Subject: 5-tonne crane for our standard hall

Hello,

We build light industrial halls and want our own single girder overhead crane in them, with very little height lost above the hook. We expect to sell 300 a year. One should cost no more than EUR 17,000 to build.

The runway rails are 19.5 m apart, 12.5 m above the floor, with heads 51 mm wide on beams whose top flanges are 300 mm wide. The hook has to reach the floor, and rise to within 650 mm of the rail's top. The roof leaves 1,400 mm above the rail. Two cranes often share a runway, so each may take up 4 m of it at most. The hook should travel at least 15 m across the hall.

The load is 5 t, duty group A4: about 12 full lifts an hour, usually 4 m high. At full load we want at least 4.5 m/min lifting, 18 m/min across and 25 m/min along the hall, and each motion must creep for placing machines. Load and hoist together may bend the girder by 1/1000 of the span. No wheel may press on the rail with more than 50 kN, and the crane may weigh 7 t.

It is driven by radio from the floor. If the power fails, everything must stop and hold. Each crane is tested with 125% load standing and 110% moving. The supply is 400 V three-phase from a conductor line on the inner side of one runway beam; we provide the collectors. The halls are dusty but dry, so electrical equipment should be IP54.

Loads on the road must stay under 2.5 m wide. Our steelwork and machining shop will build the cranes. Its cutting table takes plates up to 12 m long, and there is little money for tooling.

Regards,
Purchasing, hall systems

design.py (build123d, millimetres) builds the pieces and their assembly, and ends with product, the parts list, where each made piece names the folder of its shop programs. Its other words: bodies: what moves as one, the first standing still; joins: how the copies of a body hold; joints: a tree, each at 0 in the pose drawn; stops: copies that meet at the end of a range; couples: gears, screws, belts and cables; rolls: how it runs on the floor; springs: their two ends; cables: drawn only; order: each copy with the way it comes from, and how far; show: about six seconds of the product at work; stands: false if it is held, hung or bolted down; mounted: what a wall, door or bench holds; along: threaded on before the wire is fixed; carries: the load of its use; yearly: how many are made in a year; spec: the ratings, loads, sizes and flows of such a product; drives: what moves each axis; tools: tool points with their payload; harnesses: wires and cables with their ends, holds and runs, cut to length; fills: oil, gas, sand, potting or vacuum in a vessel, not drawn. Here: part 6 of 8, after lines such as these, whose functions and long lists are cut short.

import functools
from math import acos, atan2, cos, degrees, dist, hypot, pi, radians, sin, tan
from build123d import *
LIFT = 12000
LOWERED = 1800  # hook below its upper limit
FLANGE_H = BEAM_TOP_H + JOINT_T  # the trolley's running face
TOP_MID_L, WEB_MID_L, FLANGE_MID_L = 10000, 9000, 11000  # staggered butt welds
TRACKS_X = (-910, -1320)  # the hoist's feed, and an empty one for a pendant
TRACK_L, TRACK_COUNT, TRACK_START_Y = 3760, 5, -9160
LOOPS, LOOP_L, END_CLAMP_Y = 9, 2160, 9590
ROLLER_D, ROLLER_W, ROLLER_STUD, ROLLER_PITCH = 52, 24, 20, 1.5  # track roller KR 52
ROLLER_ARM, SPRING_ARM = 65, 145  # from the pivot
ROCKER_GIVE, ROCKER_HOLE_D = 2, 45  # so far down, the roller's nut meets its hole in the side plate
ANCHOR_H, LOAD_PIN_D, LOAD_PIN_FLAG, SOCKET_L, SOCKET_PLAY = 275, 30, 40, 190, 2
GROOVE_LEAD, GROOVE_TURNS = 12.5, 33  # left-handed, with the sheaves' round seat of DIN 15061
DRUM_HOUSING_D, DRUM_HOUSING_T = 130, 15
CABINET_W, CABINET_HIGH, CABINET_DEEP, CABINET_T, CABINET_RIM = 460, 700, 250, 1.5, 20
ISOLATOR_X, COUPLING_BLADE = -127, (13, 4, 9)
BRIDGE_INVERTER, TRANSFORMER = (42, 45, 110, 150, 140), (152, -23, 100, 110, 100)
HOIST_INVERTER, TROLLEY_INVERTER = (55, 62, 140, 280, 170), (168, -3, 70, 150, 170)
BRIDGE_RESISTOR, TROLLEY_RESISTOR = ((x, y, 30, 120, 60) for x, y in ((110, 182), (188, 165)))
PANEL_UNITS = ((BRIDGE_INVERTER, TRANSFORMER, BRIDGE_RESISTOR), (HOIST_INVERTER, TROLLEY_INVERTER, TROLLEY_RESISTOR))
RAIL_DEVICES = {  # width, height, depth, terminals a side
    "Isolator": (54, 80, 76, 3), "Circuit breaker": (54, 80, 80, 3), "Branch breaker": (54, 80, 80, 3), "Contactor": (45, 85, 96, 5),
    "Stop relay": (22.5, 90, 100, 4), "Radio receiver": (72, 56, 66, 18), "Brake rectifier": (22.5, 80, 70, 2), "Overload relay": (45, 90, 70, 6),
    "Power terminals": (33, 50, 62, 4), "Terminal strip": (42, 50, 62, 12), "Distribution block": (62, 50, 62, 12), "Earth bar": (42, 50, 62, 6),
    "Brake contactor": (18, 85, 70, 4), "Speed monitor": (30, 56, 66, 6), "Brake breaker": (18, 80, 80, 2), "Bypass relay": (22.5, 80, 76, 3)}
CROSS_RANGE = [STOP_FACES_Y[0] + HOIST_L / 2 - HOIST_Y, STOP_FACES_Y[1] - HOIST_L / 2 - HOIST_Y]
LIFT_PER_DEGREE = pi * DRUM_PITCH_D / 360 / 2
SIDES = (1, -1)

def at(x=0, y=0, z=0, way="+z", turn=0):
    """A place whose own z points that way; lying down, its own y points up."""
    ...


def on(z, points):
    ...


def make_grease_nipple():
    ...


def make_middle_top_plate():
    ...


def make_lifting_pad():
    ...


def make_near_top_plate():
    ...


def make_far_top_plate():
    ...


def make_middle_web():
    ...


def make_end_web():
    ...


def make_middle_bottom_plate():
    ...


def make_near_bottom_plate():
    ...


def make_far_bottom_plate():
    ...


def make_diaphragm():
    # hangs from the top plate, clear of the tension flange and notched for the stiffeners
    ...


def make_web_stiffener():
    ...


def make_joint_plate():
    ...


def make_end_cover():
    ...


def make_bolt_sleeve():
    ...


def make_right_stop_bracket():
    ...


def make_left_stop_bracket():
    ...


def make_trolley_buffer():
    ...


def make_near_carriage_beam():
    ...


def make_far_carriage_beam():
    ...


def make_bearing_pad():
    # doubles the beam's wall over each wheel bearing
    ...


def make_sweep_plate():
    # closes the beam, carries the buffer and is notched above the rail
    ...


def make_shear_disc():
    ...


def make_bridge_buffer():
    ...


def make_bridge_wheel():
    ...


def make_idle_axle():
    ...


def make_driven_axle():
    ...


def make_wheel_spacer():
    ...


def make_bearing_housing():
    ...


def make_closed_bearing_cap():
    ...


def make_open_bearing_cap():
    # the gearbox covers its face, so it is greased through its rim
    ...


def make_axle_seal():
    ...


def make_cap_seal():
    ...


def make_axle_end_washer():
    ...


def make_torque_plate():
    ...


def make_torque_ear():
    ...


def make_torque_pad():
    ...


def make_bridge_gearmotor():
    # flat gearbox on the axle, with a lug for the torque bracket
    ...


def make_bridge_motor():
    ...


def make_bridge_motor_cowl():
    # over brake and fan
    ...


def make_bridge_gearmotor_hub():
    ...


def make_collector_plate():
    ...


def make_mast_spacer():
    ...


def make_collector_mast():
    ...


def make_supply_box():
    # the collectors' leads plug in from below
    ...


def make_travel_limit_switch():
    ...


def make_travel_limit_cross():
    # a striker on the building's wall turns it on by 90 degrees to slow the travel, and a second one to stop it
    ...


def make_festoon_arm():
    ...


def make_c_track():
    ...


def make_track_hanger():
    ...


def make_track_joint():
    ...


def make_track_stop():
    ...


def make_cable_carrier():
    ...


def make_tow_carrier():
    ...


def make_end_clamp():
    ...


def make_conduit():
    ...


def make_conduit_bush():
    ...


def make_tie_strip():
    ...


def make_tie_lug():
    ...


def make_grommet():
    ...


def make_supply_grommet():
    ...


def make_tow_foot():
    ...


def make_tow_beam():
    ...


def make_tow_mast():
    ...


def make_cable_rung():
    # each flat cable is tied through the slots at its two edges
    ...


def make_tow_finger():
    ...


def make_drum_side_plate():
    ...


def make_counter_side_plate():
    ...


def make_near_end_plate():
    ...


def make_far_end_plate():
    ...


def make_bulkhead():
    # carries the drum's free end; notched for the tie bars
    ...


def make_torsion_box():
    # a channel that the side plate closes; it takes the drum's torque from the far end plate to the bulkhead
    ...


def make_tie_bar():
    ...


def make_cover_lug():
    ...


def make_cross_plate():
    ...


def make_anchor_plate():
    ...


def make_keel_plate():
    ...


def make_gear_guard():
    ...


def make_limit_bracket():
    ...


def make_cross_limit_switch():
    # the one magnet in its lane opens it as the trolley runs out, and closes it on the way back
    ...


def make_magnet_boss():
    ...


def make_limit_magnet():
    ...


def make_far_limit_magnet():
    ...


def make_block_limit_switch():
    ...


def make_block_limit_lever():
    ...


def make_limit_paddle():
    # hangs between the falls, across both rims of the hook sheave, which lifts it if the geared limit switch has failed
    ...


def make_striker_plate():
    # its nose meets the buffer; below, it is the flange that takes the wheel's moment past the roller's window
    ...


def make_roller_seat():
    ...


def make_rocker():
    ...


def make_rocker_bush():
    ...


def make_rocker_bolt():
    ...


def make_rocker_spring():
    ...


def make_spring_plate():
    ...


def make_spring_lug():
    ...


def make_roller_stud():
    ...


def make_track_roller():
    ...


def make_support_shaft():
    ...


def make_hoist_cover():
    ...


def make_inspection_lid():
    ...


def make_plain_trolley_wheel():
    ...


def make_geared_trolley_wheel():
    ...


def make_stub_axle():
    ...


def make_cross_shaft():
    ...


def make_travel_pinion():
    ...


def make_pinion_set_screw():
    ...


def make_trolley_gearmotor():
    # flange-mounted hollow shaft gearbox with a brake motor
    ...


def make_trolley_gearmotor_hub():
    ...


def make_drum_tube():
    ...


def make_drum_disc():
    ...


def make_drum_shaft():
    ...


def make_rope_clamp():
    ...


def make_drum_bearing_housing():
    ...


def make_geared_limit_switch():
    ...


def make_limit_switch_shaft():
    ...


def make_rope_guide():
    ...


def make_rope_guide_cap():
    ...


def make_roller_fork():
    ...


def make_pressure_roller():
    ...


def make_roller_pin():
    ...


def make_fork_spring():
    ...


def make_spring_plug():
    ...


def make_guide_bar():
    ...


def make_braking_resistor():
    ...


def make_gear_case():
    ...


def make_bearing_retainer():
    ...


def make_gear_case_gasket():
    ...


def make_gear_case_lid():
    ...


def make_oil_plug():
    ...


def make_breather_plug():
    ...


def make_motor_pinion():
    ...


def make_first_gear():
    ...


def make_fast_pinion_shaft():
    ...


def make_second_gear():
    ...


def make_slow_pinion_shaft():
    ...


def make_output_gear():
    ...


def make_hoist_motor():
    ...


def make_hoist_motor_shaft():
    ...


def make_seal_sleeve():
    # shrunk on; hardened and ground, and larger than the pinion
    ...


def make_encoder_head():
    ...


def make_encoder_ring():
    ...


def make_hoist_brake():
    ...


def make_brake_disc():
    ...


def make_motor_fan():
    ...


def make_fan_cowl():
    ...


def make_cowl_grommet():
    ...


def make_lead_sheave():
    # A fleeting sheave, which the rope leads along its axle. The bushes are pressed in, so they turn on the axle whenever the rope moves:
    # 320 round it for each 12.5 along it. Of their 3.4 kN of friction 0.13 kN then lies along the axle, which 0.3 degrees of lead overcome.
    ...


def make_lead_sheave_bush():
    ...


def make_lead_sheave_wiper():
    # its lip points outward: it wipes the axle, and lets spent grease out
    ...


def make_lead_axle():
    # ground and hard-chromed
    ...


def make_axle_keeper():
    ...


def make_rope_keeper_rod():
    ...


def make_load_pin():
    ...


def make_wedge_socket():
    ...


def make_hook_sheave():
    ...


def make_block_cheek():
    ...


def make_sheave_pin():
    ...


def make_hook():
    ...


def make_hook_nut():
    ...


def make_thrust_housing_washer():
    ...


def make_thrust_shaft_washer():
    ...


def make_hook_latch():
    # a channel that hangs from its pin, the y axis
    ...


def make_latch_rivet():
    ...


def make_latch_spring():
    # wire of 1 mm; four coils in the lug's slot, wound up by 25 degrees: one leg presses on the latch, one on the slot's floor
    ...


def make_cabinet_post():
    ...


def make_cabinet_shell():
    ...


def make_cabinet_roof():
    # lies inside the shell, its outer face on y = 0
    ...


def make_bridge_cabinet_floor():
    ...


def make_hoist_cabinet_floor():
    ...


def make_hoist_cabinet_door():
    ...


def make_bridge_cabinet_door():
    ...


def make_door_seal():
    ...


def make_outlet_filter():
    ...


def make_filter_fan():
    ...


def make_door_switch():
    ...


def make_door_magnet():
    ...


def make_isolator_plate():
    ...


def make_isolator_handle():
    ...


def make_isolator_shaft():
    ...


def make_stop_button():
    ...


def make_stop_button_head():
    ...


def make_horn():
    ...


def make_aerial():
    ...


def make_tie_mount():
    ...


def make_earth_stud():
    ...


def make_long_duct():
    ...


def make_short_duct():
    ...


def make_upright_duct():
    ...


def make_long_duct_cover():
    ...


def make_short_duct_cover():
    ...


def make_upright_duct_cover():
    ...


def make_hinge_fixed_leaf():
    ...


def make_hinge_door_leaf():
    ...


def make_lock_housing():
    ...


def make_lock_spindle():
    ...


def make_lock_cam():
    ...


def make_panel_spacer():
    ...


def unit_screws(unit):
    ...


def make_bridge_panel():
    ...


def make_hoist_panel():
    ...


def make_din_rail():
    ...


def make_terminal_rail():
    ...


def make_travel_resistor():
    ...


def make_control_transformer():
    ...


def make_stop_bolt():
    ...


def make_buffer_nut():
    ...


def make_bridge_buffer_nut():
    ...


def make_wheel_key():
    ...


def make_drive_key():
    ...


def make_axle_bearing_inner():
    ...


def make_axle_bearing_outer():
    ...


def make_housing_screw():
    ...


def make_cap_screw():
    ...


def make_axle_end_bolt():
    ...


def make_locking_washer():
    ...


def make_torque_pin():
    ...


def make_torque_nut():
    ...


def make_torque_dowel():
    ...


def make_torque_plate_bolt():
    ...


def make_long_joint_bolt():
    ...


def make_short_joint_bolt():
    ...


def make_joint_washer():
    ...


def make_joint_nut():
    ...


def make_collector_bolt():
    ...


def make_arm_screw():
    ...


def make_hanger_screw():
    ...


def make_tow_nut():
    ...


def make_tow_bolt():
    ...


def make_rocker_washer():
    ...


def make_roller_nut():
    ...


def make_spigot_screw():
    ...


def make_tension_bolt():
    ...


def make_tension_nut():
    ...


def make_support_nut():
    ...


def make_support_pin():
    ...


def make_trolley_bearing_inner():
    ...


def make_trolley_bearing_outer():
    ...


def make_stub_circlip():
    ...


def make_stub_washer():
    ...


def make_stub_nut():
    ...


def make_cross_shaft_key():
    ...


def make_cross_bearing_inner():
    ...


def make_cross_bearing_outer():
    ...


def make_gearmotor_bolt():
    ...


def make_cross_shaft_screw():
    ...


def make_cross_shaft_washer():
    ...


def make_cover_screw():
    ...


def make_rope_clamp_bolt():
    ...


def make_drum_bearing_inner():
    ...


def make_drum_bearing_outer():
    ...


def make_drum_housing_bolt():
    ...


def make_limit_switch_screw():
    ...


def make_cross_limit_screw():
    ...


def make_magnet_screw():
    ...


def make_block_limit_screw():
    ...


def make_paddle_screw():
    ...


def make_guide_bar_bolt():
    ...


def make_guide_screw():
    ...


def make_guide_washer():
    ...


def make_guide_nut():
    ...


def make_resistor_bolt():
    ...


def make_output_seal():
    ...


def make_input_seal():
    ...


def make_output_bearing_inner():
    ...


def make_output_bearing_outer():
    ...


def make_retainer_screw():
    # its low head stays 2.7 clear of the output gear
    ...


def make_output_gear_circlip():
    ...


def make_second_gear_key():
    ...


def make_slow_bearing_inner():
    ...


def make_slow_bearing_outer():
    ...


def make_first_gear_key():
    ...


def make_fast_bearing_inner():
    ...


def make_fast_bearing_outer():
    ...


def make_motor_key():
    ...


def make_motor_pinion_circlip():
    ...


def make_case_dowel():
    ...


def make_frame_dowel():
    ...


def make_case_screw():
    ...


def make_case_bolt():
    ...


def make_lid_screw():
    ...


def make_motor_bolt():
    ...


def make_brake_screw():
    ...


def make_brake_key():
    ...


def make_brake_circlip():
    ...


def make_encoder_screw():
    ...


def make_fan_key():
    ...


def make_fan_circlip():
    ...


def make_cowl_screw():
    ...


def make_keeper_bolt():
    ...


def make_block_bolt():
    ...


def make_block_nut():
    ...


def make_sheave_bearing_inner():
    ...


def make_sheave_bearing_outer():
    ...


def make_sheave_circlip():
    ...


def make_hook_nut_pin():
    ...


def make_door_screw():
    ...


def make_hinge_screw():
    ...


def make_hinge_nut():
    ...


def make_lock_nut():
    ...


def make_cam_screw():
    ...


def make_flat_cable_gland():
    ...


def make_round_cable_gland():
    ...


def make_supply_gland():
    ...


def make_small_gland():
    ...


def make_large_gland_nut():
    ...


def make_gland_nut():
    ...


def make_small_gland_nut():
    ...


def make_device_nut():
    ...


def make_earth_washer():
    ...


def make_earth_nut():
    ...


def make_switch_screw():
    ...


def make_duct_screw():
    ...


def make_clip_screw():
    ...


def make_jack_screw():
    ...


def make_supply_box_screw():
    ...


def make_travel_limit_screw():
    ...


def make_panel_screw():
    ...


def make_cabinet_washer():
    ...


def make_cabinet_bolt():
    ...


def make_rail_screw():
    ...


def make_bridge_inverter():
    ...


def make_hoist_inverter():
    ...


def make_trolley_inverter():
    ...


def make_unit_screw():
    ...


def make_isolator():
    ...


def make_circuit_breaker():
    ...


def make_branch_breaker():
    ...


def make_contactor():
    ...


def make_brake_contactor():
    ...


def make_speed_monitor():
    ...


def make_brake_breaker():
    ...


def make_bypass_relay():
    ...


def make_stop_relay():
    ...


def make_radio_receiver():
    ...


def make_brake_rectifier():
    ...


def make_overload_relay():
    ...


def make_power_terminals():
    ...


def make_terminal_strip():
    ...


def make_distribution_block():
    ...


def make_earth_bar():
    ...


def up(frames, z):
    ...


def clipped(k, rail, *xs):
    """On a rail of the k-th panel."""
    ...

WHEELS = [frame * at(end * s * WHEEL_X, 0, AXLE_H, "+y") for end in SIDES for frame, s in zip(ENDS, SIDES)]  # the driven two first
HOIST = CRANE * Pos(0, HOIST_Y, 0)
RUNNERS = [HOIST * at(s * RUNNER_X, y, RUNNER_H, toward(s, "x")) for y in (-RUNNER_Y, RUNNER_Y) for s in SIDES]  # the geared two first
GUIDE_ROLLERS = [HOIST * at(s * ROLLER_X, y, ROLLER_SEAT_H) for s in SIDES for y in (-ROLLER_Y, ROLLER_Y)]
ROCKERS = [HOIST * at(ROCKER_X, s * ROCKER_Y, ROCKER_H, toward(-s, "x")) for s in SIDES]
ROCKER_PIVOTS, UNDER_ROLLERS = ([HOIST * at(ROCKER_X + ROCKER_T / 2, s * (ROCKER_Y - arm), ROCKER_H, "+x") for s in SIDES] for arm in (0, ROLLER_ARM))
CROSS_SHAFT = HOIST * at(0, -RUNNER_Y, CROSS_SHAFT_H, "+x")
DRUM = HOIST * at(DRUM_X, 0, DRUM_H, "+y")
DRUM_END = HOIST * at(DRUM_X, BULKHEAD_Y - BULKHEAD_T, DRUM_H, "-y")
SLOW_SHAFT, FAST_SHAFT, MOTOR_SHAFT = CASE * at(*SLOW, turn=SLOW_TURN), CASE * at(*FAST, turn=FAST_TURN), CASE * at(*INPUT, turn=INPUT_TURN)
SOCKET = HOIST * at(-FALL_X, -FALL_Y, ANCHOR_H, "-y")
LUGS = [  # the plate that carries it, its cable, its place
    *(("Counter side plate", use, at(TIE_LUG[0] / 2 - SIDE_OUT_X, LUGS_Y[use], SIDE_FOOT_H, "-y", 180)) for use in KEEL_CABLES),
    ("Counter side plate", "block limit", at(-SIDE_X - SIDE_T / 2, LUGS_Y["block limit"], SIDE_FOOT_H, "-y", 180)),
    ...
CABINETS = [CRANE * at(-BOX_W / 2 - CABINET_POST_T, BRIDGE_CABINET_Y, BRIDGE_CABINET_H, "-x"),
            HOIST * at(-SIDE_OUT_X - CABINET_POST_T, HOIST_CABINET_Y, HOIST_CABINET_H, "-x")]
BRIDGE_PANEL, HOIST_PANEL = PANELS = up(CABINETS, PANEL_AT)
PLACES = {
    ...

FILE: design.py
    "Unit screw": [face * screw for face, units in zip(PANELS, PANEL_UNITS) for unit in units for screw in on(3, unit_screws(unit))],
    "Isolator": clipped(1, 0, ISOLATOR_X),
    "Isolator shaft": clipped(1, 0, ISOLATOR_X),
    "Circuit breaker": clipped(1, 0, -72) + clipped(2, 0, -130),
    "Branch breaker": clipped(1, 1, -87) + clipped(2, 0, -73),
    "Contactor": clipped(1, 1, -137) + clipped(2, 1, -134),
    "Brake contactor": clipped(1, 1, -27) + clipped(2, 1, -29),
    "Speed monitor": clipped(2, 2, -117),
    "Brake breaker": clipped(2, 0, -35),
    "Bypass relay": clipped(1, 0, -32),
    "Stop relay": clipped(1, 1, -48),
    "Radio receiver": clipped(1, 2, 163),
    "Brake rectifier": clipped(2, 1, -96),
    "Overload relay": clipped(2, 1, -61),
    "Power terminals": clipped(1, 2, -117, -41) + clipped(2, 2, -41),
    "Terminal strip": clipped(1, 2, 60, -155) + clipped(2, 2, 60, -155, 113, 166) + clipped(1, 2, 104),
    "Distribution block": clipped(1, 2, 7) + clipped(2, 2, 7),
    "Earth bar": clipped(1, 2, -79) + clipped(2, 2, -79),
}


def placed(piece, name):
    return [place * piece for place in PLACES[name]]


if __name__ == "__main__":
    assembly = Compound(children=[
        *placed(make_middle_top_plate(), "Middle top plate"),  # Middle top plate
        *placed(make_near_top_plate(), "Near top plate"),  # Near top plate
        *placed(make_far_top_plate(), "Far top plate"),  # Far top plate
        *placed(make_lifting_pad(), "Lifting pad"),  # Lifting pad
        *placed(make_diaphragm(), "Diaphragm"),  # Diaphragm
        *placed(make_middle_web(), "Middle web"),  # Middle web
        *placed(make_end_web(), "End web"),  # End web
        *placed(make_web_stiffener(), "Web stiffener"),  # Web stiffener
        *placed(make_middle_bottom_plate(), "Middle bottom plate"),  # Middle bottom plate
        *placed(make_near_bottom_plate(), "Near bottom plate"),  # Near bottom plate
        *placed(make_far_bottom_plate(), "Far bottom plate"),  # Far bottom plate
        *placed(make_joint_plate(), "Joint plate"),  # Joint plate
        *placed(make_end_cover(), "End cover"),  # End cover
        *placed(make_right_stop_bracket(), "Right stop bracket"),  # Right stop bracket
        *placed(make_left_stop_bracket(), "Left stop bracket"),  # Left stop bracket
        *placed(make_stop_bolt(), "Stop bolt"),  # Stop bolt
        *placed(make_trolley_buffer(), "Trolley buffer"),  # Trolley buffer
        *placed(make_buffer_nut(), "Buffer nut"),  # Buffer nut
        *placed(make_near_carriage_beam(), "Near carriage beam"),  # Near carriage beam
        *placed(make_far_carriage_beam(), "Far carriage beam"),  # Far carriage beam
        *placed(make_bearing_pad(), "Bearing pad"),  # Bearing pad
        *placed(make_sweep_plate(), "Sweep plate"),  # Sweep plate
        *placed(make_bridge_buffer(), "Bridge buffer"),  # Bridge buffer
        *placed(make_bridge_buffer_nut(), "Bridge buffer nut"),  # Bridge buffer nut
        *placed(make_shear_disc(), "Shear disc"),  # Shear disc
        *placed(make_bridge_wheel(), "Bridge wheel"),  # Bridge wheel
        *placed(make_driven_axle(), "Driven axle"),  # Driven axle
        *placed(make_idle_axle(), "Idle axle"),  # Idle axle
        *placed(make_wheel_key(), "Wheel key"),  # Wheel key
        *placed(make_drive_key(), "Drive key"),  # Drive key
        *placed(make_wheel_spacer(), "Wheel spacer"),  # Wheel spacer
        *placed(make_axle_bearing_inner(), "Axle bearing inner"),  # Axle bearing inner
        *placed(make_axle_bearing_outer(), "Axle bearing outer"),  # Axle bearing outer
        *placed(make_bearing_housing(), "Bearing housing"),  # Bearing housing
        *placed(make_axle_seal(), "Axle seal"),  # Axle seal
        *placed(make_housing_screw(), "Housing screw"),  # Housing screw
        *placed(make_open_bearing_cap(), "Open bearing cap"),  # Open bearing cap
        *placed(make_cap_seal(), "Cap seal"),  # Cap seal
        *placed(make_closed_bearing_cap(), "Closed bearing cap"),  # Closed bearing cap
        *placed(make_cap_screw(), "Cap screw"),  # Cap screw
        *placed(make_grease_nipple(), "Grease nipple"),  # Grease nipple
        *placed(make_bridge_gearmotor(), "Bridge gearmotor"),  # Bridge gearmotor
        *placed(make_bridge_gearmotor_hub(), "Bridge gearmotor hub"),  # Bridge gearmotor hub
        *placed(make_bridge_motor(), "Bridge motor"),  # Bridge motor
        *placed(make_bridge_motor_cowl(), "Bridge motor cowl"),  # Bridge motor cowl
        *placed(make_axle_end_washer(), "Axle end washer"),  # Axle end washer
        *placed(make_axle_end_bolt(), "Axle end bolt"),  # Axle end bolt
        *placed(make_locking_washer(), "Locking washer"),  # Locking washer
        *placed(make_torque_plate(), "Torque plate"),  # Torque plate
        *placed(make_torque_ear(), "Torque ear"),  # Torque ear
        *placed(make_torque_pad(), "Torque pad"),  # Torque pad
        *placed(make_torque_pin(), "Torque pin"),  # Torque pin
        *placed(make_torque_nut(), "Torque nut"),  # Torque nut
        *placed(make_torque_dowel(), "Torque dowel"),  # Torque dowel
        *placed(make_torque_plate_bolt(), "Torque plate bolt"),  # Torque plate bolt
        *placed(make_bolt_sleeve(), "Bolt sleeve"),  # Bolt sleeve
        *placed(make_long_joint_bolt(), "Long joint bolt"),  # Long joint bolt
        *placed(make_short_joint_bolt(), "Short joint bolt"),  # Short joint bolt
        *placed(make_joint_washer(), "Joint washer"),  # Joint washer
        *placed(make_joint_nut(), "Joint nut"),  # Joint nut
        *placed(make_collector_plate(), "Collector plate"),  # Collector plate
        *placed(make_mast_spacer(), "Mast spacer"),  # Mast spacer
        *placed(make_collector_mast(), "Collector mast"),  # Collector mast
        *placed(make_collector_bolt(), "Collector bolt"),  # Collector bolt
        *placed(make_supply_box(), "Supply box"),  # Supply box
        *placed(make_supply_box_screw(), "Supply box screw"),  # Supply box screw
        *placed(make_supply_grommet(), "Supply grommet"),  # Supply grommet
        *placed(make_travel_limit_switch(), "Travel limit switch"),  # Travel limit switch
        *placed(make_travel_limit_cross(), "Travel limit cross"),  # Travel limit cross
        *placed(make_travel_limit_screw(), "Travel limit screw"),  # Travel limit screw
        *placed(make_festoon_arm(), "Festoon arm"),  # Festoon arm
        *placed(make_arm_screw(), "Arm screw"),  # Arm screw
        *placed(make_c_track(), "C track"),  # C track
        *placed(make_track_joint(), "Track joint"),  # Track joint
        *placed(make_track_hanger(), "Track hanger"),  # Track hanger
        *placed(make_hanger_screw(), "Hanger screw"),  # Hanger screw
        *placed(make_clip_screw(), "Clip screw"),  # Clip screw
        *placed(make_track_stop(), "Track stop"),  # Track stop
        *placed(make_jack_screw(), "Jack screw"),  # Jack screw
        *placed(make_end_clamp(), "End clamp"),  # End clamp
        *placed(make_cable_carrier(), "Cable carrier"),  # Cable carrier
        *placed(make_tow_carrier(), "Tow carrier"),  # Tow carrier
        *placed(make_conduit(), "Conduit"),  # Conduit
        *placed(make_conduit_bush(), "Conduit bush"),  # Conduit bush
        *placed(make_tie_strip(), "Tie strip"),  # Tie strip
        *placed(make_tie_lug(), "Tie lug"),  # Tie lug
        *placed(make_grommet(), "Grommet"),  # Grommet
        *placed(make_tow_foot(), "Tow foot"),  # Tow foot
        *placed(make_tow_beam(), "Tow beam"),  # Tow beam
        *placed(make_tow_mast(), "Tow mast"),  # Tow mast
        *placed(make_cable_rung(), "Cable rung"),  # Cable rung
        *placed(make_tow_finger(), "Tow finger"),  # Tow finger
        *placed(make_tow_nut(), "Tow nut"),  # Tow nut
        *placed(make_tow_bolt(), "Tow bolt"),  # Tow bolt
        *placed(make_drum_side_plate(), "Drum side plate"),  # Drum side plate
        *placed(make_counter_side_plate(), "Counter side plate"),  # Counter side plate
        *placed(make_near_end_plate(), "Near end plate"),  # Near end plate
        *placed(make_far_end_plate(), "Far end plate"),  # Far end plate
        *placed(make_bulkhead(), "Bulkhead"),  # Bulkhead
        *placed(make_torsion_box(), "Torsion box"),  # Torsion box
        *placed(make_tie_bar(), "Tie bar"),  # Tie bar
        *placed(make_cover_lug(), "Cover lug"),  # Cover lug
        *placed(make_cross_plate(), "Cross plate"),  # Cross plate
        *placed(make_anchor_plate(), "Anchor plate"),  # Anchor plate
        *placed(make_keel_plate(), "Keel plate"),  # Keel plate
        *placed(make_rope_keeper_rod(), "Rope keeper rod"),  # Rope keeper rod
        *placed(make_striker_plate(), "Striker plate"),  # Striker plate
        *placed(make_roller_seat(), "Roller seat"),  # Roller seat
        *placed(make_rocker(), "Rocker"),  # Rocker
        *placed(make_rocker_bush(), "Rocker bush"),  # Rocker bush
        *placed(make_rocker_washer(), "Rocker washer"),  # Rocker washer
        *placed(make_rocker_bolt(), "Rocker bolt"),  # Rocker bolt
        *placed(make_spigot_screw(), "Spigot screw"),  # Spigot screw
        *placed(make_rocker_spring(), "Rocker spring"),  # Rocker spring
        *placed(make_spring_plate(), "Spring plate"),  # Spring plate
        *placed(make_spring_lug(), "Spring lug"),  # Spring lug
        *placed(make_tension_bolt(), "Tension bolt"),  # Tension bolt
        *placed(make_tension_nut(), "Tension nut"),  # Tension nut
        *placed(make_gear_guard(), "Gear guard"),  # Gear guard
        *placed(make_limit_bracket(), "Limit bracket"),  # Limit bracket
        *placed(make_cross_limit_switch(), "Cross limit switch"),  # Cross limit switch
        *placed(make_cross_limit_screw(), "Cross limit screw"),  # Cross limit screw
        *placed(make_magnet_boss(), "Magnet boss"),  # Magnet boss
        *placed(make_limit_magnet(), "Limit magnet"),  # Limit magnet
        *placed(make_far_limit_magnet(), "Far limit magnet"),  # Far limit magnet
        *placed(make_magnet_screw(), "Magnet screw"),  # Magnet screw
        *placed(make_block_limit_switch(), "Block limit switch"),  # Block limit switch
        *placed(make_block_limit_lever(), "Block limit lever"),  # Block limit lever
        *placed(make_limit_paddle(), "Limit paddle"),  # Limit paddle
        *placed(make_paddle_screw(), "Paddle screw"),  # Paddle screw
        *placed(make_block_limit_screw(), "Block limit screw"),  # Block limit screw
        *placed(make_roller_stud(), "Roller stud"),  # Roller stud
        *placed(make_track_roller(), "Track roller"),  # Track roller
        *placed(make_roller_nut(), "Roller nut"),  # Roller nut
        *placed(make_support_shaft(), "Support shaft"),  # Support shaft
        *placed(make_support_nut(), "Support nut"),  # Support nut
        *placed(make_support_pin(), "Support pin"),  # Support pin
        *placed(make_geared_trolley_wheel(), "Geared trolley wheel"),  # Geared trolley wheel
        *placed(make_plain_trolley_wheel(), "Plain trolley wheel"),  # Plain trolley wheel
        *placed(make_stub_axle(), "Stub axle"),  # Stub axle
        *placed(make_trolley_bearing_inner(), "Trolley bearing inner"),  # Trolley bearing inner
        *placed(make_trolley_bearing_outer(), "Trolley bearing outer"),  # Trolley bearing outer
        *placed(make_stub_circlip(), "Stub circlip"),  # Stub circlip
        *placed(make_stub_washer(), "Stub washer"),  # Stub washer
        *placed(make_stub_nut(), "Stub nut"),  # Stub nut
        *placed(make_cross_shaft(), "Cross shaft"),  # Cross shaft
        *placed(make_cross_shaft_key(), "Cross shaft key"),  # Cross shaft key
        *placed(make_travel_pinion(), "Travel pinion"),  # Travel pinion
        *placed(make_pinion_set_screw(), "Pinion set screw"),  # Pinion set screw
        *placed(make_cross_bearing_inner(), "Cross bearing inner"),  # Cross bearing inner
        *placed(make_cross_bearing_outer(), "Cross bearing outer"),  # Cross bearing outer
        *placed(make_trolley_gearmotor(), "Trolley gearmotor"),  # Trolley gearmotor
        *placed(make_trolley_gearmotor_hub(), "Trolley gearmotor hub"),  # Trolley gearmotor hub
        *placed(make_cross_shaft_screw(), "Cross shaft screw"),  # Cross shaft screw
        *placed(make_cross_shaft_washer(), "Cross shaft washer"),  # Cross shaft washer
        *placed(make_gearmotor_bolt(), "Gearmotor bolt"),  # Gearmotor bolt
        *placed(make_hoist_cover(), "Hoist cover"),  # Hoist cover
        *placed(make_inspection_lid(), "Inspection lid"),  # Inspection lid
        *placed(make_cover_screw(), "Cover screw"),  # Cover screw
        *placed(make_drum_tube(), "Drum tube"),  # Drum tube
        *placed(make_drum_disc(), "Drum disc"),  # Drum disc
        *placed(make_drum_shaft(), "Drum shaft"),  # Drum shaft
        *placed(make_rope_clamp(), "Rope clamp"),  # Rope clamp
        *placed(make_rope_clamp_bolt(), "Rope clamp bolt"),  # Rope clamp bolt
        *placed(make_drum_bearing_inner(), "Drum bearing inner"),  # Drum bearing inner
        *placed(make_drum_bearing_outer(), "Drum bearing outer"),  # Drum bearing outer
        *placed(make_drum_bearing_housing(), "Drum bearing housing"),  # Drum bearing housing
        *placed(make_drum_housing_bolt(), "Drum housing bolt"),  # Drum housing bolt
        *placed(make_geared_limit_switch(), "Geared limit switch"),  # Geared limit switch
        *placed(make_limit_switch_shaft(), "Limit switch shaft"),  # Limit switch shaft
        *placed(make_limit_switch_screw(), "Limit switch screw"),  # Limit switch screw
        *placed(make_rope_guide(), "Rope guide"),  # Rope guide
        *placed(make_rope_guide_cap(), "Rope guide cap"),  # Rope guide cap
        *placed(make_guide_screw(), "Guide screw"),  # Guide screw
        *placed(make_guide_washer(), "Guide washer"),  # Guide washer
        *placed(make_guide_nut(), "Guide nut"),  # Guide nut
        *placed(make_roller_fork(), "Roller fork"),  # Roller fork
        *placed(make_pressure_roller(), "Pressure roller"),  # Pressure roller
        *placed(make_roller_pin(), "Roller pin"),  # Roller pin
        *placed(make_fork_spring(), "Fork spring"),  # Fork spring
        *placed(make_spring_plug(), "Spring plug"),  # Spring plug
        *placed(make_guide_bar(), "Guide bar"),  # Guide bar
        *placed(make_guide_bar_bolt(), "Guide bar bolt"),  # Guide bar bolt
        *placed(make_braking_resistor(), "Braking resistor"),  # Braking resistor
        *placed(make_resistor_bolt(), "Resistor bolt"),  # Resistor bolt
        *placed(make_gear_case(), "Gear case"),  # Gear case
        *placed(make_case_screw(), "Case screw"),  # Case screw
        *placed(make_output_seal(), "Output seal"),  # Output seal
        *placed(make_input_seal(), "Input seal"),  # Input seal
        *placed(make_output_bearing_inner(), "Output bearing inner"),  # Output bearing inner
        *placed(make_output_bearing_outer(), "Output bearing outer"),  # Output bearing outer
        *placed(make_bearing_retainer(), "Bearing retainer"),  # Bearing retainer
        *placed(make_retainer_screw(), "Retainer screw"),  # Retainer screw
        *placed(make_output_gear(), "Output gear"),  # Output gear
        *placed(make_output_gear_circlip(), "Output gear circlip"),  # Output gear circlip
        *placed(make_slow_pinion_shaft(), "Slow pinion shaft"),  # Slow pinion shaft
        *placed(make_second_gear(), "Second gear"),  # Second gear
        *placed(make_second_gear_key(), "Second gear key"),  # Second gear key
        *placed(make_slow_bearing_inner(), "Slow bearing inner"),  # Slow bearing inner
        *placed(make_slow_bearing_outer(), "Slow bearing outer"),  # Slow bearing outer
        *placed(make_fast_pinion_shaft(), "Fast pinion shaft"),  # Fast pinion shaft
        *placed(make_first_gear(), "First gear"),  # First gear
        *placed(make_first_gear_key(), "First gear key"),  # First gear key
        *placed(make_fast_bearing_inner(), "Fast bearing inner"),  # Fast bearing inner
        *placed(make_fast_bearing_outer(), "Fast bearing outer"),  # Fast bearing outer
        *placed(make_motor_pinion(), "Motor pinion"),  # Motor pinion
        *placed(make_motor_key(), "Motor key"),  # Motor key
        *placed(make_motor_pinion_circlip(), "Motor pinion circlip"),  # Motor pinion circlip
        *placed(make_case_dowel(), "Case dowel"),  # Case dowel
        *placed(make_frame_dowel(), "Frame dowel"),  # Frame dowel
        *placed(make_gear_case_gasket(), "Gear case gasket"),  # Gear case gasket
        *placed(make_gear_case_lid(), "Gear case lid"),  # Gear case lid
        *placed(make_case_bolt(), "Case bolt"),  # Case bolt
        *placed(make_lid_screw(), "Lid screw"),  # Lid screw
        *placed(make_breather_plug(), "Breather plug"),  # Breather plug
        *placed(make_oil_plug(), "Oil plug"),  # Oil plug
        *placed(make_hoist_motor(), "Hoist motor"),  # Hoist motor
        *placed(make_hoist_motor_shaft(), "Hoist motor shaft"),  # Hoist motor shaft
        *placed(make_seal_sleeve(), "Seal sleeve"),  # Seal sleeve
        *placed(make_motor_bolt(), "Motor bolt"),  # Motor bolt
        *placed(make_hoist_brake(), "Hoist brake"),  # Hoist brake
        *placed(make_brake_disc(), "Brake disc"),  # Brake disc
        *placed(make_brake_screw(), "Brake screw"),  # Brake screw
        *placed(make_brake_key(), "Brake key"),  # Brake key
        *placed(make_brake_circlip(), "Brake circlip"),  # Brake circlip
        *placed(make_encoder_head(), "Encoder head"),  # Encoder head
        *placed(make_encoder_ring(), "Encoder ring"),  # Encoder ring
        *placed(make_encoder_screw(), "Encoder screw"),  # Encoder screw
        *placed(make_fan_key(), "Fan key"),  # Fan key
        *placed(make_fan_circlip(), "Fan circlip"),  # Fan circlip
        *placed(make_motor_fan(), "Motor fan"),  # Motor fan
        *placed(make_fan_cowl(), "Fan cowl"),  # Fan cowl
        *placed(make_cowl_screw(), "Cowl screw"),  # Cowl screw
        *placed(make_cowl_grommet(), "Cowl grommet"),  # Cowl grommet
        *placed(make_lead_sheave(), "Lead sheave"),  # Lead sheave

        *placed(make_lead_sheave_bush(), "Lead sheave bush"),  # Lead sheave bush
        *placed(make_lead_sheave_wiper(), "Lead sheave wiper"),  # Lead sheave wiper
        *placed(make_lead_axle(), "Lead axle"),  # Lead axle
        *placed(make_axle_keeper(), "Axle keeper"),  # Axle keeper
        *placed(make_keeper_bolt(), "Keeper bolt"),  # Keeper bolt
        *placed(make_load_pin(), "Load pin"),  # Load pin
        *placed(make_wedge_socket(), "Wedge socket"),  # Wedge socket
        *placed(make_block_cheek(), "Block cheek"),  # Block cheek
        *placed(make_block_bolt(), "Block bolt"),  # Block bolt
        *placed(make_block_nut(), "Block nut"),  # Block nut
        *placed(make_hook_sheave(), "Hook sheave"),  # Hook sheave
        *placed(make_sheave_pin(), "Sheave pin"),  # Sheave pin
        *placed(make_sheave_bearing_inner(), "Sheave bearing inner"),  # Sheave bearing inner
        *placed(make_sheave_bearing_outer(), "Sheave bearing outer"),  # Sheave bearing outer
        *placed(make_sheave_circlip(), "Sheave circlip"),  # Sheave circlip
        *placed(make_thrust_housing_washer(), "Thrust housing washer"),  # Thrust housing washer
        *placed(make_thrust_shaft_washer(), "Thrust shaft washer"),  # Thrust shaft washer
        *placed(make_hook(), "Hook"),  # Hook
        *placed(make_hook_nut(), "Hook nut"),  # Hook nut
        *placed(make_hook_nut_pin(), "Hook nut pin"),  # Hook nut pin
        *placed(make_hook_latch(), "Hook latch"),  # Hook latch
        *placed(make_latch_rivet(), "Latch rivet"),  # Latch rivet
        *placed(make_latch_spring(), "Latch spring"),  # Latch spring
        *placed(make_cabinet_post(), "Bridge cabinet post"),  # Bridge cabinet post
        *placed(make_cabinet_post(), "Hoist cabinet post"),  # Hoist cabinet post
        *placed(make_cabinet_shell(), "Cabinet shell"),  # Cabinet shell
        *placed(make_cabinet_roof(), "Cabinet roof"),  # Cabinet roof
        *placed(make_bridge_cabinet_floor(), "Bridge cabinet floor"),  # Bridge cabinet floor
        *placed(make_hoist_cabinet_floor(), "Hoist cabinet floor"),  # Hoist cabinet floor
        *placed(make_bridge_cabinet_door(), "Bridge cabinet door"),  # Bridge cabinet door
        *placed(make_hoist_cabinet_door(), "Hoist cabinet door"),  # Hoist cabinet door
        *placed(make_door_seal(), "Door seal"),  # Door seal
        *placed(make_hinge_fixed_leaf(), "Hinge fixed leaf"),  # Hinge fixed leaf
        *placed(make_hinge_door_leaf(), "Hinge door leaf"),  # Hinge door leaf
        *placed(make_door_screw(), "Door screw"),  # Door screw
        *placed(make_hinge_screw(), "Hinge screw"),  # Hinge screw
        *placed(make_hinge_nut(), "Hinge nut"),  # Hinge nut
        *placed(make_lock_housing(), "Lock housing"),  # Lock housing
        *placed(make_lock_spindle(), "Lock spindle"),  # Lock spindle
        *placed(make_lock_nut(), "Lock nut"),  # Lock nut
        *placed(make_lock_cam(), "Lock cam"),  # Lock cam
        *placed(make_cam_screw(), "Cam screw"),  # Cam screw
        *placed(make_filter_fan(), "Filter fan"),  # Filter fan
        *placed(make_outlet_filter(), "Outlet filter"),  # Outlet filter
        *placed(make_door_switch(), "Door switch"),  # Door switch
        *placed(make_door_magnet(), "Door magnet"),  # Door magnet
        *placed(make_switch_screw(), "Switch screw"),  # Switch screw
        *placed(make_isolator_plate(), "Isolator plate"),  # Isolator plate
        *placed(make_isolator_handle(), "Isolator handle"),  # Isolator handle
        *placed(make_stop_button(), "Stop button"),  # Stop button
        *placed(make_stop_button_head(), "Stop button head"),  # Stop button head
        *placed(make_horn(), "Horn"),  # Horn
        *placed(make_device_nut(), "Device nut"),  # Device nut
        *placed(make_earth_stud(), "Earth stud"),  # Earth stud
        *placed(make_earth_washer(), "Earth washer"),  # Earth washer
        *placed(make_earth_nut(), "Earth nut"),  # Earth nut
        *placed(make_tie_mount(), "Tie mount"),  # Tie mount
        *placed(make_flat_cable_gland(), "Flat cable gland"),  # Flat cable gland
        *placed(make_round_cable_gland(), "Round cable gland"),  # Round cable gland
        *placed(make_supply_gland(), "Supply gland"),  # Supply gland
        *placed(make_small_gland(), "Small gland"),  # Small gland
        *placed(make_aerial(), "Aerial"),  # Aerial
        *placed(make_large_gland_nut(), "Large gland nut"),  # Large gland nut
        *placed(make_gland_nut(), "Gland nut"),  # Gland nut
        *placed(make_small_gland_nut(), "Small gland nut"),  # Small gland nut
        *placed(make_panel_spacer(), "Panel spacer"),  # Panel spacer
        *placed(make_bridge_panel(), "Bridge panel"),  # Bridge panel
        *placed(make_hoist_panel(), "Hoist panel"),  # Hoist panel
        *placed(make_panel_screw(), "Panel screw"),  # Panel screw
        *placed(make_cabinet_washer(), "Cabinet washer"),  # Cabinet washer
        *placed(make_cabinet_bolt(), "Cabinet bolt"),  # Cabinet bolt
        *placed(make_din_rail(), "DIN rail"),  # DIN rail
        *placed(make_terminal_rail(), "Terminal rail"),  # Terminal rail
        *placed(make_rail_screw(), "Rail screw"),  # Rail screw
        *placed(make_long_duct(), "Long duct"),  # Long duct
        *placed(make_short_duct(), "Short duct"),  # Short duct
        *placed(make_upright_duct(), "Upright duct"),  # Upright duct
        *placed(make_long_duct_cover(), "Long duct cover"),  # Long duct cover
        *placed(make_short_duct_cover(), "Short duct cover"),  # Short duct cover
        *placed(make_upright_duct_cover(), "Upright duct cover"),  # Upright duct cover
        *placed(make_duct_screw(), "Duct screw"),  # Duct screw
        *placed(make_bridge_inverter(), "Bridge inverter"),  # Bridge inverter
        *placed(make_control_transformer(), "Control transformer"),  # Control transformer
        *placed(make_hoist_inverter(), "Hoist inverter"),  # Hoist inverter
        *placed(make_trolley_inverter(), "Trolley inverter"),  # Trolley inverter
        *placed(make_travel_resistor(), "Travel resistor"),  # Travel resistor
        *placed(make_unit_screw(), "Unit screw"),  # Unit screw
        *placed(make_isolator(), "Isolator"),  # Isolator
        *placed(make_isolator_shaft(), "Isolator shaft"),  # Isolator shaft
        *placed(make_circuit_breaker(), "Circuit breaker"),  # Circuit breaker
        *placed(make_branch_breaker(), "Branch breaker"),  # Branch breaker
        *placed(make_contactor(), "Contactor"),  # Contactor
        *placed(make_brake_contactor(), "Brake contactor"),  # Brake contactor
        *placed(make_speed_monitor(), "Speed monitor"),  # Speed monitor
        *placed(make_brake_breaker(), "Brake breaker"),  # Brake breaker
        *placed(make_bypass_relay(), "Bypass relay"),  # Bypass relay
        *placed(make_stop_relay(), "Stop relay"),  # Stop relay
        *placed(make_radio_receiver(), "Radio receiver"),  # Radio receiver
        *placed(make_brake_rectifier(), "Brake rectifier"),  # Brake rectifier
        *placed(make_overload_relay(), "Overload relay"),  # Overload relay
        *placed(make_power_terminals(), "Power terminals"),  # Power terminals
        *placed(make_terminal_strip(), "Terminal strip"),  # Terminal strip
        *placed(make_distribution_block(), "Distribution block"),  # Distribution block
        *placed(make_earth_bar(), "Earth bar"),  # Earth bar
    ])

# ================================================================ the product
S235, S355, C45, SHEET = "mild steel S235", "structural steel S355", "steel C45", "steel DC01"
ALLOY, GEAR_STEEL, IRON = "alloy steel 42CrMo4", "case-hardening steel 20MnCr5", "ductile iron"
GREY_IRON, WHEEL_IRON = "cast iron GJL-300", "ductile iron GJS-600"
ORANGE, BLACK, GREY, OXIDE, ZINC = "#f9a21a paint", "#18181a paint", "light grey paint", "#4a1c10 paint", "zinc steel"
BRIDGE_MOTOR = "shaft-mounted gear motor 400 V 0.85 kW 38 rpm with thermostat, brake and rectifier, keyed hollow shaft 40"
TROLLEY_MOTOR = "flange gear motor 400 V 0.75 kW 162 rpm with thermostat, brake and rectifier, hollow shaft 25"
HOIST_MOTOR = "hoist motor IEC 132 B5 400 V 9 kW S3 1450 rpm IP55 with thermostat, pinion shaft end"
HOIST_BRAKE = "spring-applied disc brake 100 Nm, coil 180 V 55 W, with release microswitch"
ENCODER = "magnetic ring encoder, bore 28, two tracks of 512 pulses, 24 V, IP67"
LIMIT_SWITCH = "geared limit switch 1:30, four cams, 48 V"
TRACK_ROLLER = "stud track roller bearing KR 52"
HINGE, LOCK = "cabinet hinge 100 degrees with stop", "quarter-turn cam lock 22.5"
ISOLATOR = "isolator switch 3-pole 400 V 40 A with extension shaft, rail clip"
ISOLATOR_HANDLE = "padlockable door coupling handle with door interlock, 22.5"
STOP_SWITCH = "emergency stop button 22.5, 48 V 3 A, latching"
TRAVEL_SWITCH = "cross lever limit switch, two steps, 48 V 3 A, IP66"
BLOCK_SWITCH = "lever limit switch with return spring, positive opening, 48 V 3 A, IP66"


def made(folder, material, finish="steel", **more):
    return {"folder": folder, "material": material, "finish": finish, **more}


def bought(what, finish=None, grams=None, **more):
    return {"bought": what, **({"finish": finish, "grams": grams} if finish else {}), **more}


def point(place, x=0, y=0, z=0):
    return [round(v, 3) for v in (place * Pos(x, y, z)).position]


def heading(place, x=0, y=0, z=1):
    return [round(v, 6) + 0 for v in ((place * Pos(x, y, z)).position - place.position).normalized()]


def thread(d, pitch, place, length, male=False):
    return {"male": male, "d": d, "pitch": pitch, "from": point(place), "to": point(place, z=-length)}


def copies(*names):
    """'Pin' stands for all its copies, 'Pin-2' for one."""
    return [copy for name in names for copy in ([f"{name}-{k + 1}" for k in range(len(PLACES[name]))] if name in PLACES else [name])]


def some(name, *numbers):
    return [f"{name}-{k}" for k in numbers]


def share(name, k, among):
    """The k-th of so many equal shares of a piece's copies."""
    count = len(PLACES[name]) // among
    return copies(name)[(k - 1) * count:k * count]


def rings(name, *numbers):
    return [f"{name} {side}-{k}" for k in numbers for side in ("inner", "outer")]


def place_of(copy):
    name, _, number = copy.rpartition("-")
    return PLACES[name][int(number) - 1]


# ---------------------------------------------------------------- bodies
def of_cabinet(k, *names):
    """Those copies that belong to the bridge cabinet (1) or the hoist cabinet (2)."""
    return [copy for copy in copies(*names) if (place_of(copy).position - CABINETS[k - 1].position).length < CABINET_HIGH]


def door_earth(k):
    return [f"Earth {name}-{4 * k - 2}" for name in ("stud", "washer", "nut")]


def cabinet_parts(k):
    names = ("Hoist cabinet post", "Cabinet shell", "Cabinet roof", *FLOORS, "Hinge fixed leaf", "Hinge screw", "Hinge nut", "Filter fan", "Outlet filter",
             "Door switch", "Earth stud", "Earth washer", "Earth nut", *GLAND_KINDS, *GLAND_NUTS, "Panel spacer", *PANEL_KINDS, "Panel screw",
             "Cabinet washer", "Cabinet bolt", *RAIL_KINDS, "Rail screw", *DUCT_KINDS, *DUCT_COVERS, "Duct screw", *UNITS, "Unit screw", *RAIL_DEVICES)
    return [*(copy for copy in of_cabinet(k, *names) if copy not in door_earth(k)), *of_cabinet(k, "Switch screw")[:2], *of_cabinet(k, "Tie mount")[:3]]


def door_parts(k):
    return [*of_cabinet(k, *DOOR_KINDS, "Door seal", "Lock housing", "Lock nut", "Hinge door leaf", "Door screw", "Door magnet", "Isolator plate",
                        "Stop button", "Horn", "Device nut"), *of_cabinet(k, "Switch screw")[2:], *door_earth(k), f"Tie mount-{4 * k}"]


CARRIERS = range(1, LOOPS)
DOORS = {1: "bridge cabinet", 2: "hoist cabinet"}
FLOORS, DOOR_KINDS, PANEL_KINDS = ([f"{name} {piece}" for name in ("Bridge", "Hoist")] for piece in ("cabinet floor", "cabinet door", "panel"))
GLAND_KINDS = ("Flat cable gland", "Round cable gland", "Supply gland", "Small gland", "Aerial")
GLAND_NUTS = ("Large gland nut", "Gland nut", "Small gland nut")
RAIL_KINDS, DUCT_KINDS = ("DIN rail", "Terminal rail"), ("Long duct", "Short duct", "Upright duct")
DUCT_COVERS = [name + " cover" for name in DUCT_KINDS]
UNITS = {"Bridge inverter": BRIDGE_INVERTER, "Control transformer": TRANSFORMER, "Hoist inverter": HOIST_INVERTER, "Trolley inverter": TROLLEY_INVERTER,
         "Travel resistor": BRIDGE_RESISTOR}
BODIES = {
    "bridge": ["Middle top plate-1"],
    **{f"bridge wheel {k}": [f"Bridge wheel-{k}", f"Wheel key-{k}", f"Wheel spacer-{k}", *share("Axle bearing inner", k, 4), *(
        [f"{name}-{k}" for name in ("Driven axle", "Drive key", "Bridge gearmotor hub", "Axle end washer", "Locking washer", "Axle end bolt")] if k < 3
        else [f"Idle axle-{k - 2}"])] for k in (1, 2, 3, 4)},
    "trolley": copies(
        "Drum side plate", "Counter side plate", "Near end plate", "Far end plate", "Bulkhead", "Torsion box", "Tie bar", "Cross plate", "Anchor plate", "Keel plate",
        "Rope keeper rod", "Striker plate", "Roller seat", *some("Roller stud", 1, 2, 3, 4), *some("Roller nut", 1, 2, 3, 4), "Support shaft", "Support nut",
        "Support pin", "Stub axle", "Rocker washer", "Rocker bolt", "Rocker spring", "Spring plate", "Spring lug", "Tension bolt", "Tension nut",
        "Trolley bearing inner", "Stub circlip", "Stub washer", "Stub nut", "Cross bearing outer", "Trolley gearmotor", "Gearmotor bolt", "Hoist cover",
        "Inspection lid", "Cover screw", "Tow foot", "Tow beam", "Tow mast", "Cable rung", "Tow finger", "Tow nut", "Tow bolt", "Drum bearing outer", "Drum bearing housing",
        "Drum housing bolt", "Geared limit switch", "Limit switch screw", "Guide bar", "Guide bar bolt", "Braking resistor", "Resistor bolt", "Gear case",
        "Output seal", "Input seal", "Output bearing outer", "Bearing retainer", "Retainer screw", "Slow bearing outer", "Fast bearing outer", "Case dowel",
        "Frame dowel", "Gear case gasket", "Gear case lid", "Case bolt", "Lid screw", "Oil plug", "Hoist motor", "Motor bolt", "Hoist brake", "Brake screw", "Fan cowl",
        "Cowl screw", "Cowl grommet", "Lead axle", "Axle keeper", "Keeper bolt", "Load pin", "Breather plug", "Gear guard", "Limit bracket", "Cross limit switch",
        "Cross limit screw", "Block limit switch", "Block limit screw", "Case screw", "Encoder head", "Encoder screw", "Cover lug",
        *cabinet_parts(2), "Tie lug"),
    **{f"trolley wheel {k}": [wheel, *share("Trolley bearing outer", k, 4)] for k, wheel in enumerate(copies("Geared trolley wheel", "Plain trolley wheel"), 1)},
    **{f"roller {k}": [roller] for k, roller in enumerate(copies("Track roller"), 1)},
    **{f"rocker {k}": [f"Rocker-{k}", f"Rocker bush-{k}", f"Spigot screw-{k}", f"Roller stud-{k + 4}", f"Roller nut-{k + 4}"] for k in (1, 2)},
    "cross shaft": copies("Cross shaft", "Cross shaft key", "Travel pinion", "Pinion set screw", "Cross bearing inner", "Trolley gearmotor hub",
                          "Cross shaft screw", "Cross shaft washer"),
    "drum": copies("Drum tube", "Drum disc", "Drum shaft", "Rope clamp", "Rope clamp bolt", "Drum bearing inner", "Output bearing inner",
                   "Output gear", "Output gear circlip", *some("Locking washer", 3, 4, 5)),
    "limit shaft": ["Limit switch shaft-1"],
    "slow shaft": copies("Slow pinion shaft", "Second gear", "Second gear key", "Slow bearing inner"),
    "fast shaft": copies("Fast pinion shaft", "First gear", "First gear key", "Fast bearing inner"),
    "rotor": copies("Hoist motor shaft", "Motor pinion", "Motor key", "Motor pinion circlip", "Brake disc", "Brake key", "Brake circlip", "Motor fan",
                    "Fan key", "Fan circlip", "Seal sleeve", "Encoder ring"),
    "rope guide": copies("Rope guide", "Rope guide cap", "Guide screw", "Guide washer", "Guide nut", "Grease nipple-10", "Fork spring", "Spring plug"),
    **{f"roller fork {k}": [f"Roller fork-{k}", f"Roller pin-{k}"] for k in (1, 2)},
    **{f"pressure roller {k}": [f"Pressure roller-{k}"] for k in (1, 2)},
    "lead sheave": copies("Lead sheave", "Lead sheave bush", "Lead sheave wiper", "Grease nipple-9"),
    "rope anchor": ["Wedge socket-1"],
    "block limit": copies("Block limit lever", "Limit paddle", "Paddle screw"),
    "block": copies("Block cheek", "Block bolt", "Block nut", "Sheave pin", "Sheave bearing inner", "Sheave circlip", "Thrust housing washer"),
    "hook sheave": copies("Hook sheave", "Sheave bearing outer"),
    "hook": copies("Hook", "Hook nut", "Hook nut pin", "Thrust shaft washer", "Latch spring"),
    "latch": copies("Hook latch", "Latch rivet"),
    "tow carrier": ["Tow carrier-1"],
    **{f"carrier {k}": [f"Cable carrier-{k}"] for k in CARRIERS},
    **{f"{name} door": door_parts(k) for k, name in DOORS.items()},
    "isolator": ["Isolator handle-1"],
    "isolator shaft": ["Isolator shaft-1"],
    "stop button": ["Stop button head-1"],
    "travel limit": ["Travel limit cross-1"],
    **{f"{name} lock": [f"Lock spindle-{k}", f"Lock cam-{k}", f"Cam screw-{k}"] for k, name in DOORS.items()},
}


# ---------------------------------------------------------------- joins
def joined(how, one, *others):
    return [[a, b, how] for a in copies(one) for b in copies(*others)]


def paired(how, many, few):
    """Each equal share of the first copies with one of the second."""
    many, few = copies(*many), copies(*few)
    return [[copy, few[k * len(few) // len(many)], how] for k, copy in enumerate(many)]


def spliced(y, middle_length, near, middle, far):
    return middle if abs(y) < middle_length / 2 else near if y < 0 else far


def track_at(copy, shift=0):
    x, y, _ = point(place_of(copy))
    return f"C track-{TRACKS_X.index(round(x)) * TRACK_COUNT + min(int((y + shift - TRACK_START_Y) // TRACK_L), TRACK_COUNT - 1) + 1}"


TOPS = copies("Near top plate", "Middle top plate", "Far top plate")
BOTTOMS = copies("Near bottom plate", "Middle bottom plate", "Far bottom plate")
WEBS = [[f"End web-{2 * k - 1}", f"Middle web-{k}", f"End web-{2 * k}"] for k in (1, 2)]
BEAMS = copies("Near carriage beam", "Far carriage beam")
AXLES = copies("Driven axle", "Idle axle")
TROLLEY_WHEELS = copies("Geared trolley wheel", "Plain trolley wheel")
JOINS = [
    # girder: submerged-arc butt welds and long seams, the rest by MAG
    *([a, b, "weld"] for row in (TOPS, ["Joint plate-1", *BOTTOMS, "Joint plate-2"], *WEBS) for a, b in zip(row, row[1:])),
    *([a, b, "weld"] for web in WEBS for row in (TOPS, BOTTOMS) for a, b in zip(web, row)),
    *([copy, spliced(point(place_of(copy))[1], length, *row), "weld"] for copy in copies("Diaphragm")
      for length, row in ((TOP_MID_L, TOPS), (WEB_MID_L, WEBS[0]), (WEB_MID_L, WEBS[1]))),
    *paired("weld", ["Web stiffener"], ["End web"]), *paired("weld", ["Web stiffener"], ["Middle web"]),
    *([*share("Web stiffener", k, 2), "weld"] for k in (1, 2)),
    *(join for k in (1, 2) for name in ("Joint plate", "End cover") for join in joined("weld", f"{name}-{k}", *some("End web", k, k + 2))),
    *paired("weld", ["End cover"], ["Joint plate"]), *paired("weld", ["End cover"], TOPS[::2]),
    *joined("weld", "Middle top plate", "Lifting pad"), *paired("weld", ["Lifting pad"], some("Diaphragm", 5, 10)),
    *joined("weld", "End web-4", "Bridge cabinet post"), *joined("weld", "Counter side plate", "Hoist cabinet post"),
    *paired("weld", ["Conduit"], WEBS[1][::2]), *joined("weld", "Conduit", "Middle web-2"), *paired("press", ["Conduit bush"], some("Conduit", 2, 1)),
    *paired("weld", ["Tie strip"], [*some("End web", 4, 3), "Far carriage beam"]), *paired("weld", ["Magnet boss"], some("End web", 3, 4)),
    # carriages
    *paired("weld", ["Bearing pad"], BEAMS * 2), *paired("weld", ["Sweep plate"], BEAMS), *paired("weld", ["Shear disc"], BEAMS),
    *paired("weld", ["Torque ear"], ["Torque plate"]), *paired("press", ["Torque dowel"], ["Torque plate"]),
    *joined("weld", "Mast spacer", "Collector plate", "Collector mast"),
    *paired("press", ["Bridge wheel"], AXLES), *paired("press", ["Axle bearing inner"], AXLES), *paired("press", ["Axle bearing outer"], ["Bearing housing"]),
    *paired("press", ["Axle seal"], ["Bearing housing"]), *paired("press", ["Cap seal"], ["Open bearing cap"]),
    # festoon
    *([copy, track_at(copy), "clamp"] for copy in copies("Track hanger", "Track stop", "End clamp")),
    *([copy, track_at(copy, 10 * s), "clamp"] for copy in copies("Track joint") for s in SIDES),
    *joined("weld", "Tow beam", "Tow foot", "Tow mast"), *joined("weld", "Tow mast", "Cable rung"),
    # trolley
    *joined("weld", "Drum side plate", "Near end plate", "Far end plate", "Bulkhead", "Cross plate", "Anchor plate", *some("Roller seat", 1, 2)),
    *joined("weld", "Torsion box", "Drum side plate", "Bulkhead", "Far end plate"),
    *joined("weld", "Keel plate", "Cross plate", "Anchor plate"), *joined("weld", "Rope keeper rod", "Cross plate"),
    *joined("weld", "Tie bar", "Near end plate", "Bulkhead", "Far end plate"), *paired("weld", ["Cover lug"], ["Near end plate", "Far end plate"]),
    *joined("weld", "Counter side plate", "Striker plate", "Spring lug", "Limit bracket", *some("Roller seat", 3, 4)),
    *paired("weld", ["Gear guard"], ["Drum side plate", "Counter side plate"]), *paired("weld", ["Tie lug"], [plate for plate, _, _ in LUGS]),
    *paired("press", ["Trolley bearing outer"], TROLLEY_WHEELS), *paired("press", ["Trolley bearing inner"], ["Stub axle"]),
    *paired("press", ["Cross bearing outer"], ["Drum side plate", "Counter side plate"]), *joined("press", "Cross bearing inner", "Cross shaft"),
    *paired("press", ["Rocker bush"], ["Rocker"]), *paired("press", ["Support pin"], ["Support shaft"]),
    # drum, gearbox and motor
    *paired("press", ["Roller pin"], ["Roller fork"]),
    *joined("weld", "Drum disc", "Drum tube", "Drum shaft"), *joined("press", "Drum shaft", "Drum bearing inner", "Output bearing inner"),
    *joined("press", "Drum bearing outer", "Drum bearing housing"), *joined("press", "Hoist motor shaft", "Seal sleeve", "Encoder ring"),
    *joined("press", "Gear case", "Output seal", "Input seal", "Output bearing outer", "Case dowel", "Frame dowel"),
    *joined("press", "Slow pinion shaft", "Second gear", "Slow bearing inner"), *joined("press", "Fast pinion shaft", "First gear", "Fast bearing inner"),
    # reeving
    *joined("press", "Lead sheave", "Lead sheave bush", "Lead sheave wiper"), *joined("press", "Sheave bearing outer", "Hook sheave"),
    *joined("press", "Sheave bearing inner", "Sheave pin"), *joined("press", "Hook", "Hook nut pin", "Thrust shaft washer"),
    *joined("snap", "Sheave circlip", "Sheave pin"),
    # cabinets: TIG seams, stud and projection welds
    *paired("weld", ["Cabinet roof"], ["Cabinet shell"]), *paired("weld", FLOORS, ["Cabinet shell"]), *paired("weld", ["Hinge nut"], ["Cabinet shell"]),
    *paired("weld", ["Panel spacer"], ["Cabinet shell"]),
    *paired("weld", ["Earth stud"], ["Cabinet shell-1", DOOR_KINDS[0], "Cabinet shell-1", "Joint plate-2",
                                     "Cabinet shell-2", DOOR_KINDS[1], "Cabinet shell-2", "Counter side plate"]),
    *paired("glue", ["Door seal"], DOOR_KINDS), *paired("snap", ["Filter fan"], ["Cabinet shell"]), *paired("snap", ["Outlet filter"], ["Cabinet shell"]),
    *paired("snap", DUCT_COVERS, DUCT_KINDS), *paired("glue", ["Tie mount"], [copy for k in DOORS for copy in [f"Cabinet shell-{k}"] * 3 + [DOOR_KINDS[k - 1]]]),
    *([copy, rail, "clamp"] for k in DOORS for rail in of_cabinet(k, *RAIL_KINDS) for copy in of_cabinet(k, *RAIL_DEVICES)
      if point(place_of(copy))[2] == point(place_of(rail))[2]),
]


# ---------------------------------------------------------------- joints
def joint(kind, parent, body, place, **more):
    """About or along the place's z; named for the body that moves."""
    return {"name": body, "type": kind, "on": parent, "moves": body, "at": point(place), "axis": heading(place), **more}


def geared(follows, drive, ratio, *between, **more):
    return {"follows": follows, "drive": drive, "ratio": ratio, "between": copies(*between), **more}


DRUM_RANGE = [-LOWERED / LIFT_PER_DEGREE, (LIFT - LOWERED) / LIFT_PER_DEGREE]
GUIDE_RANGE = [angle * GROOVE_LEAD / 360 for angle in DRUM_RANGE]
ROCKER_SWING = degrees(ROCKER_GIVE / ROLLER_ARM)
DEAD_END = point(SOCKET, y=-SOCKET_L)
JOINTS = [
    *(joint("hinge", "bridge", f"bridge wheel {k}", place, axis=[0, 1, 0]) for k, place in enumerate(WHEELS, 1)),
    joint("slide", "bridge", "trolley", HOIST * at(z=FLANGE_H, way="+y"), name="cross travel", range=CROSS_RANGE),
    *(joint("hinge", "trolley", f"trolley wheel {k}", place, axis=[1, 0, 0]) for k, place in enumerate(up(RUNNERS, 26), 1)),
    *(joint("hinge", "trolley", f"roller {k}", place) for k, place in enumerate(up(GUIDE_ROLLERS, ROLLER_W / 2), 1)),
    *(joint("hinge", "trolley", f"rocker {k}", place, range=[-ROCKER_SWING, 0]) for k, place in enumerate(ROCKERS, 1)),
    *(joint("hinge", f"rocker {k}", f"roller {k + 4}", place) for k, place in enumerate(up(UNDER_ROLLERS, ROLLER_W / 2), 1)),
    joint("hinge", "trolley", "cross shaft", CROSS_SHAFT),
    joint("hinge", "trolley", "drum", DRUM, range=DRUM_RANGE),
    joint("hinge", "trolley", "limit shaft", DRUM_END * at(z=DRUM_HOUSING_T + 20, way="-z")),
    joint("hinge", "trolley", "slow shaft", SLOW_SHAFT),
    joint("hinge", "trolley", "fast shaft", FAST_SHAFT),
